Subject: Closed screw cap for our 83 mm carboys

We supply laboratories that mix and store buffers and media in carboys of 2.5 to 20 litres. We need a reusable screw cap with a fully closed top. Technicians with wet gloves take it off to fill, pour and wash. We expect to need 40,000 a year. It should be a middle-priced product.

It must fit our 83B necks. The rim is flat, 66 mm inside and 81 mm outside, and stands 48 mm above the carboy's shoulder. The thread is right-hand, single-start, 12.7 mm pitch, and 88.3 to 89.2 mm over the ridge. It is a buttress form with its flat flank facing down, starting about 9 mm below the rim. We have no gauge for it.

The closed carboy must not leak when turned over, after tightening to no more than 7 N m. People will overdo it, so 8 N m must do no damage. Some labs use a torque tool with two opposite prongs that push 55 mm from the axis, and it must work on this cap. The cap should come off in under three turns.

To suit our shelves and wash baskets, keep it within 140 mm across, 75 mm above the carboy's shoulder and 120 g. Spare caps should stack without sliding off each other.

The cap is washed in detergent, 70% ethanol or dilute bleach, then steam-sterilised off the carboy at 121 °C for 20 minutes. Any separate seal must come off with a finger for washing, yet stay in the cap when it is lifted. No metal or glue may touch the contents. The carboy is never under pressure or vacuum.

Our maker is a plastics moulder with a small machine shop. Its unscrewing cores stop at a pitch of 8 mm, and its moulds cannot have slides that move inward.

The designer's answer:

**1. What the torque does**

I rate the cap as tight at 6.2 N m, which leaves margin below the 7 N m allowed. With friction of 0.2 in the thread and 0.3 on the rim, the axial force is 6,200 / (43.2 × 0.25 + 36.5 × 0.3), about 285 N. The worst case for strength is 8 N m with rim and thread both wet, at friction near 0.1: 8,000 / (43.2 × 0.15 + 36.5 × 0.1), about 790 N.

The thread's helix angle is only 2.7°, against a friction angle of about 11°, or 6° when wet, so the cap stays closed without a catch.

**2. Four wings for gloves and prongs**

A plain ribbed cap about 97 mm across would need 6,200 / 48.7 = 127 N of tangential grip from a wet glove, and it gives the prongs nothing to push at 55 mm. A round knob grown to the 140 mm limit still needs 6,200 / 70 = 89 N and has no flats for the tool. Three wings suit a hand, but two opposite prongs never meet two of them squarely.

I choose four wings at 90°, reaching 63.5 mm from the axis. A prong at 55 mm lands well inside the tip. The flanks slope 25°, which leaves a lever of about 41 mm, so each of two wings takes 6,200 / (2 × 41) = 76 N square to its flank. Seven long ribs in each bay help the fingers when running the cap on and off.

**3. A coarse thread that the mould cannot form**

The neck fixes the pitch at 12.7 mm. An unscrewing core of 8 mm pitch would make a thread that jams on the neck. Pulling a core straight out past a moulded ridge fails too: the ridge is over 2.6 mm high, and its nearly square flank faces the roof, exactly where the core would have to ride over it.

So the body is moulded with a plain drafted bore and the thread is chased on the lathe. Its root is 89.4 mm across, which clears the largest neck by 0.1 mm a side. The loaded flank is at 10° and the back flank at 45°. A relief 6 mm wide above the thread gives the tool room to run out.

Leaving stock for the ridge would make the moulded skirt 5.8 mm thick at the parting line. I therefore mould 32 slots, 5 mm wide, across the thread zone, which bring the wall behind them to about 3.5 mm. The finished ridge is a row of teeth. Some 60 of them, each at least 3.2 mm wide, bear on the smallest neck over about 2.1 mm of height. At 790 N that is 790 / (60 × 3.2 × 2.1), about 2 MPa.

The lowest 7 mm of the bore is plain, to centre the cap on the neck. The thread lets go after (36.5 − 7) / 12.7 = 2.3 turns.

**4. A seal that clips on and peels off**

A flat washer in a groove under the roof would seal, but it needs a tool to hook it out and it traps residue behind it. Instead a ring hangs 13.5 mm from the roof on a 73 mm circle, and a silicone channel clips over its end. The rim spans 66 to 81 mm, so the seal line has 3.5 mm of land inside it and 4 mm outside.

- The ring's end is 2.4 mm wide, with a 0.8 mm bead inside it. The gasket's inner leg hooks behind that bead.
- The gasket's legs end 9.5 mm below the roof, so a finger can get behind the inner one.
- The gasket is 3 mm thick under the ring and half round where it meets the rim. A narrow contact builds pressure at low force.
- The design squeeze is 0.6 mm, or 20%. There is no hard stop: the gasket stiffens and ends the travel. The skirt then hangs 2.4 mm above the carboy's shoulder.

**5. The crown as a stacking spigot**

The ring hangs inside a crown that steps in from the skirt. The crown enters the mouth of the next cap by about 6.5 mm, with about 0.3 mm of play a side. Two gussets on each wing tie it to the crown, and their flat tops carry the upper cap's skirt.

**6. Materials**

The body is white medical-grade polypropylene. It stands 121 °C steam, ethanol and dilute bleach; polyethylene would be close to melting. The gasket is platinum-cured silicone of 50 Shore A, which bears the same steam and stretches enough to peel. Nothing else touches the contents.

**7. Making**

- **Cap body:** injection moulded in one cavity, gated in a dimple in the top.
  - The parting line follows the wings' lower edges and crosses the ribs where they are fattest. Outside faces have at least 1° of draft, and the bore 0.5°.
  - Each wing is cored from below by two pockets, leaving 2.5 mm walls and a 2.4 mm web. Solid wings would sink, and would add nearly 20 g.
  - The sleeve that forms the bore leaves first. The seat ring then has room to spring out 0.8 mm in 36, about 2%, as its bead strips off the inner plug.
- **Thread and gate:** the lathe trims the gate and chases the thread.
- **Gasket:** injection moulded in liquid silicone, parted at the ends of its legs so that no flash or gate lies on a sealing face.
- **Bought parts:** none.

**8. Assembly**

1. Let the moulded body finish shrinking, then trim the gate and chase the thread.
2. Wash off the chips and gauge the thread.
3. Lay the body mouth up and push the gasket past the thread onto the ring until its hook snaps behind the bead.
4. Check that the gasket lies flat and stays in with the mouth down.
5. Tighten samples on a reference neck and turn them over to look for leaks.

**9. Check against the brief**

| Target | Verdict |
|---|---|
| Within 140 mm across | Met: 127 mm |
| Within 75 mm above the shoulder | Met: 67.4 mm when tight |
| Within 120 g | Met by estimate: about 100 g |
| Off in under three turns | Met: 2.3 turns |
| Fits the 83B neck | Not shown: the root's 0.2 mm to spare across has to cover the lathe's tolerance and shrinkage in steam. Work that out, enlarge the root if need be, then test on a real neck |
| Tight at 7 N m or less | To be tested; I estimate 17% squeeze at 6.2 N m |
| No damage at 8 N m | To be tested; thread bearing stress is about 2 MPa, but bending of the roof and wings has to be worked out first |
| Wet gloves | To be tested; 76 N on each of two wings at 6.2 N m |
| Two-pronged tool | Opposite flanks are there at 55 mm; to be tested with the tool |
| Stacks | Met: the crown enters about 6.5 mm |
| Seal peels off, yet stays in | To be tested |
| Washing and 121 °C steam | Materials suit; repeated cycles to be tested |
| No metal or glue at the contents | Met |
| Maker's mould limits | Met: no unscrewing core or inward slide |
| Middle price, 40,000 a year | Not costed; moulding and lathe time per cap have to be worked out |

Weak spots still open:

- The thread form has never been gauged. Measure real necks before the first lot.
- Chasing adds a lathe operation to every body, and the slots add corners to wash. A coarser unscrewing unit would remove both.
- The wings' roots still reach about 5.7 mm of plastic as moulded, so they may sink. If they do, the pockets must cut deeper into the roots.
- The seat's flatness after shrinkage is unproven, and the seal depends on it. Measure it on the first mouldings and correct the core if it eats up the squeeze.
- A dry rim that clings takes more of the torque. I estimate the squeeze then falls to about 12%. If that leaks, the gasket must be softer.
- The thread's start is not timed to the wings, so they stop at a different angle on each cap.

design.py (build123d, millimetres) builds the pieces and their assembly, and ends with product, the parts list, where each made piece names the folder of its shop programs. Its other words: bodies: what moves as one, the first standing still; joins: how the copies of a body hold; joints: a tree, each at 0 in the pose drawn; holds_by: the pair that keeps a setting, or hand, or load; stops: copies that meet at the end of a range; order: each copy with the way it comes from, and how far; show: about six seconds of the product at work; comes_out: pulls right out; prop: only held or worked on; yearly: how many are made in a year; spec: the ratings, loads, sizes and flows of such a product; lead: screwed in along its way.

FILE: design.py
"""Closed-top screw cap for a laboratory carboy with an 83B neck: a winged PP body and a silicone gasket."""
from math import atan2, cos, degrees, hypot, radians, tan

from build123d import *


# Cap body: z = 0 at its mouth
HEIGHT = 65
PARTING_Z = 24.5  # skirt and ribs are widest here
DRAFT, UNDER_DRAFT = 1, 2  # above and below the parting line
CORE_DRAFT = 0.5  # of the pockets, the bore and the seat ring
SKIRT_R, MOUTH_R, MOUTH_ROUND = 47.75, 46.7, 0.4
CROWN_R, CROWN_ROUND, CROWN_BLEND = 44.7, 6.5, 1.8
SHOULDER_Z = 49  # at the crown's foot
FIELD_R, FIELD_DEPTH, FIELD_BEVEL = 33.5, 0.5, 1
DIMPLE_R, DIMPLE_DEPTH = 3.3, 0.3  # sinks the gate

WINGS = 4
WING_R = 63.5
TIP_Z, TIP_WIDTH, TIP_ROUND = 29, 22.5, 3  # TIP_Z: its lower corner
TOP_SLOPE, UNDER_SLOPE, FLANK_ANGLE = 18, 25, 25
FLANK_BLEND, UNDER_BLEND, EDGE_ROUND = 9, 7, 1.8
WING_WALL, WEB = 2.5, 2.4  # two pockets under each wing
POCKET_ROUND, POCKET_EDGE = 1.5, 0.5  # in their corners, and round their mouths

GUSSET_ANGLE = 15  # each side of a wing's middle
GUSSET_THICK, GUSSET_ROUND, GUSSET_BLEND = 3.4, 0.5, 1.5
GUSSET_TOP, GUSSET_TOE = (47.7, 58.3), (52.9, 48.8)  # (r, z)
GUSSET_HOLLOW = 14  # radius of its back

RIBS, LONG_RIBS = 72, 7  # all round, and in each bay
RIB_FOOT, RIB_HEAD = (46.5, 3.3), (47.15, 43.3)  # (r, z) of the centres of the ball ends
RIB_FOOT_R, RIB_BELLY_R, RIB_HEAD_R = 1, 1.9, 0.9

WALL = 3
THREAD_D, PITCH = 89.4, 12.7  # 83B buttress thread: 2 turns an inch, right hand, one start
LOAD_FLANK, BACK_FLANK = 10, 45  # the ridge's loaded flank faces the roof
GROOVE_WIDTH, GROOVE_TURNS = 7, 3  # at the thread's root
THREAD_FROM = 7  # the plain mouth below it centres the neck, and takes the next cap's crown in a stack
FLANK_Z = 36.5  # the root of the last loaded flank on +x, where the neck's thread begins
# The trade forms this thread on an unscrewing core. The shop's cores end at a pitch of 8, which would jam on an
# 83B neck, so the thread keeps its pitch and is chased in the moulded bore
SLOTS, SLOT_WIDTH, SLOT_R, SLOT_ROUND = 32, 5, 44.4, 0.8  # across the thread: they keep the moulded wall even
RELIEF_Z, STEP_SLOPE = (39.5, 45.5), 30  # the thread runs out here, and the bore steps in to the crown
ROOT_CLEAR = 0.1  # of the mouth and the relief, beyond the thread's root
LEAD_IN, ROOF_ROUND = 0.5, 3
SEAL_R, SEAT_Z = 36.5, 48  # a ring hangs from the roof to the shoulder's level, and its end backs the gasket over the rim
SEAT_WIDTH, SEAT_ROUND = 2.4, 0.5
BEAD, BEAD_HEIGHT = 0.8, 1.2  # inside the ring's end: it holds the gasket, and its 45 degree back strips off the core

# Gasket, at its free size: a channel that clips over the seat ring and is half round below, like an O-ring; z = 0 on the seat
GASKET_THICK = 3  # under the seat
LEG, LEG_HEIGHT, GASKET_ROUND = 1.3, 4, 0.5
PINCH = 0.3  # of each leg on the ring, before its lip is rounded
LEG_LEAD = 30  # degrees from the axis: the channel's mouth flares, so that the ring's end spreads the legs
SQUEEZE = 0.6  # when the cap is tight: 20%

# 83B carboy neck, cut off at the shoulder: what the cap closes
NECK_BORE, NECK_D, NECK_HEIGHT = 66, 81, 48
NECK_THREAD_D, NECK_CREST, NECK_TURNS = 88.8, 2.5, 2.5

THREAD_R, ROOF_Z = THREAD_D / 2, HEIGHT - FIELD_DEPTH - WALL
CLEAR_R = THREAD_R + ROOT_CLEAR
FOOT_R = NECK_D / 2 - 1  # the thread's section begins inside the neck's wall
BORE_R = CLEAR_R + THREAD_FROM * tan(radians(CORE_DRAFT))  # at the mouth
SEAT_INNER, SEAT_OUTER = SEAL_R - SEAT_WIDTH / 2, SEAL_R + SEAT_WIDTH / 2
SKIRT_GAP = NECK_HEIGHT - (SEAT_Z - GASKET_THICK + SQUEEZE)  # under the skirt when the cap is tight
UPRIGHT = Align.CENTER, Align.CENTER, Align.MIN
RIB_PITCH = 360 / RIBS
BAY_START = (360 / WINGS - (LONG_RIBS - 1) * RIB_PITCH) / 2  # from a wing's middle to the first long rib


def slope(angle):
    return tan(radians(angle))


def top_z(r):
    """The cone of the shoulder and the wings' tops."""
    return SHOULDER_Z - (r - CROWN_R) * slope(TOP_SLOPE)


def under_z(r):
    """The cone of the wings' lower edges."""
    return TIP_Z - (WING_R - r) * slope(UNDER_SLOPE)


def crest_r(z):
    """The cone of the moulded bore, on which the thread's crest lies."""
    return CROWN_R - WALL + (SHOULDER_Z - z) * slope(CORE_DRAFT)


def round_corners(sketch, *corners):
    """Fillets the sketch's corner at each (point, radius)."""
    for point, radius in corners:
        fillet(sketch.vertices().sort_by_distance(point)[0], radius)


def wing_plan(inset):
    """The corners of a wing on +x, from inside the skirt to beyond its tip."""
    root, tip = SKIRT_R - 10, WING_R + 2
    root_y, tip_y = (TIP_WIDTH / 2 + (WING_R - x) * slope(FLANK_ANGLE) - inset / cos(radians(FLANK_ANGLE)) for x in (root, tip))
    return (root, -root_y), (tip, -tip_y), (tip, tip_y), (root, root_y)


def turned_outside():
    """Skirt and crown, with the wings' section running all round."""
    root_z, field_z = under_z(SKIRT_R), HEIGHT - FIELD_DEPTH
    tip_r = WING_R - (top_z(WING_R) - TIP_Z) * slope(DRAFT)
    mouth, root = (MOUTH_R, 0), (MOUTH_R + (SKIRT_R - MOUTH_R) * root_z / PARTING_Z, root_z)
    tip_low, tip_high = (WING_R, TIP_Z), (tip_r, top_z(tip_r))
    foot, edge = (CROWN_R, SHOULDER_Z), (CROWN_R - (HEIGHT - SHOULDER_Z) * slope(DRAFT), HEIGHT)
    with BuildPart() as part:
        with BuildSketch(Plane.XZ) as section:
            with BuildLine():
                Polyline((0, field_z - DIMPLE_DEPTH), (0, 0), mouth, root, tip_low, tip_high, foot, edge,
                         (FIELD_R, HEIGHT), (FIELD_R - FIELD_BEVEL, field_z), (DIMPLE_R, field_z))
                TangentArc((0, field_z - DIMPLE_DEPTH), (DIMPLE_R, field_z), tangent=(1, 0))
            make_face()
            round_corners(section, (mouth, MOUTH_ROUND), (root, UNDER_BLEND), (tip_low, TIP_ROUND),
                          (tip_high, TIP_ROUND), (foot, CROWN_BLEND), (edge, CROWN_ROUND))
        revolve(axis=Axis.Z)
    return part.part


def star():
    """The plan of skirt and wings, drafted both ways from the parting line."""
    parting = Plane.XY.offset(PARTING_Z)
    with BuildPart() as part:
        with BuildSketch(parting) as plan:
            Circle(SKIRT_R)
            with PolarLocations(0, WINGS):
                Polygon(*wing_plan(0), align=None)
            fillet([v for v in plan.vertices() if hypot(v.X, v.Y) < WING_R], FLANK_BLEND)
        extrude(amount=PARTING_Z + 1, taper=UNDER_DRAFT)
        mirror(about=parting, mode=Mode.REPLACE)
        extrude(plan.sketch, amount=HEIGHT, taper=DRAFT)
    return part.part


def gusset():
    """A gusset on +x, sunk into the crown and the wing."""
    back, base = CROWN_R - WALL, top_z(GUSSET_TOE[0]) - WING_WALL
    heel = (GUSSET_TOE[0] + (GUSSET_TOE[1] - base) * slope(DRAFT), base)
    with BuildPart() as part:
        with BuildSketch(Plane.XZ) as side:
            with BuildLine():
                Polyline(GUSSET_TOP, (back, GUSSET_TOP[1]), (back, base), heel, GUSSET_TOE)
                RadiusArc(GUSSET_TOE, GUSSET_TOP, GUSSET_HOLLOW)
            make_face()
            round_corners(side, (GUSSET_TOP, 2 * GUSSET_ROUND), (GUSSET_TOE, 2 * GUSSET_ROUND))
        extrude(amount=GUSSET_THICK / 2, both=True)
        draft(part.faces().filter_by(Axis.Y), Plane.XY.offset(base), DRAFT)
        cheeks = part.faces().sort_by(SortBy.AREA)[-2:]
        fillet([e for e in cheeks.edges() if e.center().X > back + 1 and e.center().Z > base + 1], GUSSET_ROUND)
    return part.part


def pockets():
    """The two hollows of the wing on +x, open below, each side of its web."""
    low, roof = PARTING_Z / 2, WING_WALL / cos(radians(TOP_SLOPE))
    grow = (PARTING_Z - low) * slope(CORE_DRAFT)
    with BuildPart() as part:
        with BuildSketch(Plane.XY.offset(low)) as plan:
            Polygon(*wing_plan(WING_WALL - grow), align=None)
            Circle(WING_R - WING_WALL + grow, mode=Mode.INTERSECT)
            Circle(SKIRT_R - grow, mode=Mode.SUBTRACT)
            Rectangle(2 * WING_R, WEB - 2 * grow, mode=Mode.SUBTRACT)
            fillet(plan.vertices(), POCKET_ROUND)
        extrude(amount=SHOULDER_Z - low, taper=CORE_DRAFT)
        with BuildSketch(Plane.XZ.rotated((0, 0, 180))):
            Polygon((CROWN_R, SHOULDER_Z - roof), (WING_R, top_z(WING_R) - roof), (WING_R, HEIGHT), (CROWN_R, HEIGHT), align=None)
        revolve(axis=Axis.Z, mode=Mode.SUBTRACT)
        fillet(part.edges(Select.NEW), POCKET_ROUND / 2)
    return part.part


def rib(top, top_r):
    """A grip rib on +x: a spindle with ball ends, fattest at the parting line, its upper ball centred at the height top."""
    lean = atan2(RIB_HEAD[0] - RIB_FOOT[0], RIB_HEAD[1] - RIB_FOOT[1])
    belly, length = ((z - RIB_FOOT[1]) / cos(lean) for z in (PARTING_Z, top))
    side = [(-RIB_FOOT_R, 0), (-RIB_BELLY_R, belly), (-top_r, length)]
    if top < PARTING_Z:
        del side[1]
    with BuildPart() as part:
        with BuildSketch(Plane.XZ):
            with BuildLine():
                Polyline(*side)
                foot = TangentArc(side[0], (0, -RIB_FOOT_R), tangent=Vector(side[0]) - side[1])
                head = TangentArc(side[-1], (0, length + top_r), tangent=Vector(side[-1]) - side[-2])
                Line(foot @ 1, head @ 1)
            make_face()
        revolve(axis=Axis.Z)
    return Pos(RIB_FOOT[0], 0, RIB_FOOT[1]) * Rot(Y=degrees(lean)) * part.part


def slot():
    """A slot across the thread on +x, that ends just short of the step."""
    apex_z = RELIEF_Z[1] + SLOT_R * slope(STEP_SLOPE)
    with BuildPart() as part:
        with Locations((SLOT_R, 0, THREAD_FROM)):
            Box(SLOT_R - FOOT_R, SLOT_WIDTH, SEAT_Z - THREAD_FROM, align=(Align.MAX, Align.CENTER, Align.MIN))
        draft(part.faces().group_by(Axis.Z)[1], Plane.XY.offset(THREAD_FROM), CORE_DRAFT)
        fillet(part.edges().sort_by(SortBy.LENGTH)[-4:], SLOT_ROUND)
        Cone(apex_z / slope(STEP_SLOPE), 0, apex_z, rotation=(0, 0, 90), align=UPRIGHT, mode=Mode.INTERSECT)
    return part.part


def bore():
    """The room inside, as moulded: mouth, slotted bore, and the crown on both sides of the beaded seat ring."""
    ring_r, taper = SEAT_INNER + BEAD, (ROOF_Z - SEAT_Z) * slope(CORE_DRAFT)
    crest_z = THREAD_FROM + (CLEAR_R - crest_r(THREAD_FROM)) * slope(BACK_FLANK)
    mouth = [(BORE_R + LEAD_IN, 0), (BORE_R, LEAD_IN), (CLEAR_R, THREAD_FROM), (crest_r(crest_z), crest_z)]
    corner = (crest_r(ROOF_Z), ROOF_Z)
    ring = [(SEAT_OUTER + taper, ROOF_Z), (SEAT_OUTER, SEAT_Z), (SEAT_INNER, SEAT_Z), (SEAT_INNER, SEAT_Z + BEAD_HEIGHT),
            (ring_r, SEAT_Z + BEAD_HEIGHT + BEAD), (ring_r - taper, ROOF_Z)]
    with BuildPart() as part:
        with BuildSketch(Plane.XZ) as section:
            Polygon((0, 0), *mouth, corner, *ring, (0, ROOF_Z), align=None)
            round_corners(section, (corner, ROOF_ROUND), *[(point, SEAT_ROUND) for point in ring])
        revolve(axis=Axis.Z)
        with PolarLocations(0, SLOTS):
            add(slot())
    return part.part


def buttress(outer_r, flat, flank_z, below, above=0):
    """The neck's ridge or the cap's groove, so many turns below and above where its loaded flank passes flank_z on +x."""
    low, high = (flank_z - (THREAD_R - r) * slope(LOAD_FLANK) for r in (FOOT_R, outer_r))
    back = (outer_r - FOOT_R) * slope(BACK_FLANK)
    with BuildPart() as half_turn:
        with BuildLine():
            Helix(PITCH, PITCH / 2, outer_r, center=(0, 0, high))
        with BuildSketch(Plane.XZ):
            Polygon((FOOT_R, low), (outer_r, high), (outer_r, high + flat), (FOOT_R, high + flat + back), align=None)
        sweep(is_frenet=True)
    return [Pos(Z=i * PITCH / 2) * Rot(Z=i * 180) * half_turn.part for i in range(round(-2 * below), round(2 * above))]


def moulding():
    """The cap body as it leaves the mould."""
    long_rib = rib(RIB_HEAD[1], RIB_HEAD_R)
    pocket_rib = rib(top_z(SKIRT_R) - WING_WALL, RIB_BELLY_R)  # runs on up to the pocket's roof
    short_rib = rib(under_z(SKIRT_R) - EDGE_ROUND, RIB_BELLY_R - 0.25)  # ends in the wing's blend
    bay_and_wing = [long_rib] * LONG_RIBS + [short_rib] + [pocket_rib] * (RIBS // WINGS - LONG_RIBS - 2) + [short_rib]
    with BuildPart() as body:
        add(turned_outside())
        add(star(), mode=Mode.INTERSECT)
        fillet(body.edges(Select.NEW).sort_by(Axis.Z)[-WINGS:], EDGE_ROUND)  # from the shoulder, right round each bay

        with PolarLocations(0, WINGS), Locations(Rot(Z=-GUSSET_ANGLE), Rot(Z=GUSSET_ANGLE)):
            add(gusset())
        fillet(body.edges(Select.NEW), GUSSET_BLEND)

        with PolarLocations(0, WINGS):
            add(pockets(), mode=Mode.SUBTRACT)
        fillet(body.edges(Select.NEW), POCKET_EDGE)

        add([Rot(Z=BAY_START + i * RIB_PITCH) * one for i, one in enumerate(WINGS * bay_and_wing)])
        add(bore(), mode=Mode.SUBTRACT)
    return body.part


def make_cap_body():
    (low, high), depth = RELIEF_Z, CLEAR_R - FOOT_R
    with BuildPart() as groove:
        add(buttress(THREAD_R, GROOVE_WIDTH, FLANK_Z, below=GROOVE_TURNS, above=0.5))
        split(bisect_by=Plane.XY.offset((low + high) / 2), keep=Keep.BOTTOM)
    with BuildPart() as body:
        add(moulding())
        with BuildSketch(Plane.XZ):
            Polygon((FOOT_R, low - depth * slope(BACK_FLANK)), (CLEAR_R, low), (CLEAR_R, high),
                    (FOOT_R, high + depth * slope(STEP_SLOPE)), align=None)
        revolve(axis=Axis.Z, mode=Mode.SUBTRACT)
        add(groove.part, mode=Mode.SUBTRACT)
    return body.part


def make_gasket():
    inner, outer = SEAT_INNER - LEG, SEAT_OUTER + LEG
    round_z, hook_r = (outer - inner) / 2 - GASKET_THICK, SEAT_INNER + BEAD + PINCH
    lip_z, hook_z = LEG_HEIGHT - 2 * PINCH / slope(LEG_LEAD), BEAD_HEIGHT + BEAD
    channel = [(SEAT_OUTER + PINCH, LEG_HEIGHT), (SEAT_OUTER - PINCH, lip_z), (SEAT_OUTER, 0), (SEAT_INNER, 0),
               (SEAT_INNER, BEAD_HEIGHT), (hook_r, hook_z), (hook_r - (LEG_HEIGHT - hook_z) * slope(LEG_LEAD), LEG_HEIGHT)]
    with BuildPart() as gasket:
        with BuildSketch(Plane.XZ) as section:
            with BuildLine():
                Polyline((outer, round_z), (outer, LEG_HEIGHT), *channel, (inner, LEG_HEIGHT), (inner, round_z))
                ThreePointArc((outer, round_z), (SEAL_R, -GASKET_THICK), (inner, round_z))
            make_face()
            fillet([v for v in section.vertices() if v.Y > round_z / 2], GASKET_ROUND)
        revolve(axis=Axis.Z)
    return gasket.part


def make_carboy_neck():
    with BuildPart() as neck:
        Cylinder(NECK_D / 2, NECK_HEIGHT, rotation=(0, 0, 90), align=UPRIGHT)
        add(buttress(NECK_THREAD_D / 2, NECK_CREST, SKIRT_GAP + FLANK_Z, below=NECK_TURNS))
        Hole(NECK_BORE / 2)
    return neck.part


if __name__ == "__main__":
    assembly = Compound(children=[
        Location((0, 0, 0)) * make_carboy_neck(),  # Carboy neck-1
        Location((0, 0, SKIRT_GAP)) * make_cap_body(),  # Cap body-1
        Location((0, 0, SKIRT_GAP + SEAT_Z)) * make_gasket(),  # Gasket-1
    ])

OPEN = 360 * (FLANK_Z - THREAD_FROM) / PITCH  # the thread lets go
TOUCH = 360 * SQUEEZE / PITCH  # the gasket meets the rim
TIGHT, BREAKAWAY, RUNNING = 6200, 4000, 10  # N mm: closing, opening once the gasket has relaxed, and under its own weight
WING_GRIP = [WING_R - TIP_ROUND, 0, SKIRT_GAP + (TIP_Z + top_z(WING_R)) / 2]
SEAL, THREAD = ["Gasket-1", "Carboy neck-1"], ["Cap body-1", "Carboy neck-1"]

product = {
    "name": "83 mm closed-top carboy screw cap",
    "yearly": 40000,
    "pieces": {
        "Cap body": {"folder": "cap_body", "material": "PP medical", "finish": "white plastic"},
        "Gasket": {"folder": "gasket", "material": "silicone", "finish": "#e8e6e0 rubber"},  # platinum-cured, 50 Shore A
        "Carboy neck": {"bought": "83B carboy neck", "prop": True, "material": "PP", "finish": "#d9dee0 plastic"},
    },
    "bodies": {"carboy": ["Carboy neck-1"], "cap": ["Cap body-1", "Gasket-1"]},
    # The gasket's legs pinch the seat ring, and the inner one hooks behind its bead; a finger peels it off for washing
    "joins": [["Gasket-1", "Cap body-1", "snap"]],
    "joints": [{"name": "cap", "type": "screw", "on": "carboy", "moves": "cap", "at": [0, 0, 0], "axis": [0, 0, 1],
                "pitch": PITCH, "range": [0, OPEN], "comes_out": True, "holds_by": SEAL}],  # the gasket loads a self-locking thread
    "stops": [{"joint": "cap", "at": 0, "between": SEAL}],
    "order": [{"put": ["Carboy neck-1"]},
              {"group": "cap", "steps": [{"put": ["Cap body-1"]}, {"put": ["Gasket-1"], "from": [0, 0, -1], "travel": HEIGHT}]},
              {"put": ["@cap"], "from": [0, 0, 1], "travel": HEIGHT, "lead": PITCH, "at": [0, 0, 0]}],
    "show": [{"move": {"cap": OPEN}, "seconds": 3}, {"move": {"cap": 0}, "seconds": 3}],
    "spec": {
        "size": [2 * WING_R, 2 * WING_R, SKIRT_GAP + HEIGHT], "grams": 100,
        # It bears 121 C in the autoclave, off the carboy; on it, 83 C and no pressure
        "wetted": ["Cap body-1", "Gasket-1"], "meets": ["water", "ethanol", "bleach", "autoclave"], "range_c": [0, 121],
        "loads": [{"joint": "cap", "newton_metres": TIGHT / 1000}],
        "acts": [
            {"act": "screw cap open", "joint": "cap", "from": 0, "to": OPEN, "grip": "Cap body-1", "at": WING_GRIP,
             "hold": "Carboy neck-1", "by": [SEAL, THREAD], "source": "worked",
             "curve": [[0, BREAKAWAY], [TOUCH / 4, 2600], [TOUCH / 2, 1500], [TOUCH, RUNNING], [OPEN, RUNNING]]},
            {"act": "lift", "mate": "83B carboy neck", "grip": "Cap body-1", "at": WING_GRIP, "hold": "Carboy neck-1",
             "from": 0, "to": HEIGHT, "by": [], "curve": [[0, 1], [HEIGHT, 1]], "source": "worked"},
            {"act": "screw cap close", "joint": "cap", "from": OPEN, "to": 0, "grip": "Cap body-1", "at": WING_GRIP,
             "hold": "Carboy neck-1", "by": [SEAL, THREAD], "source": "maker's least closing torque; the rise is worked",
             "curve": [[OPEN, RUNNING], [TOUCH, RUNNING], [TOUCH / 2, 2400], [TOUCH / 4, 4000], [0, TIGHT]]},
        ],
    },
}
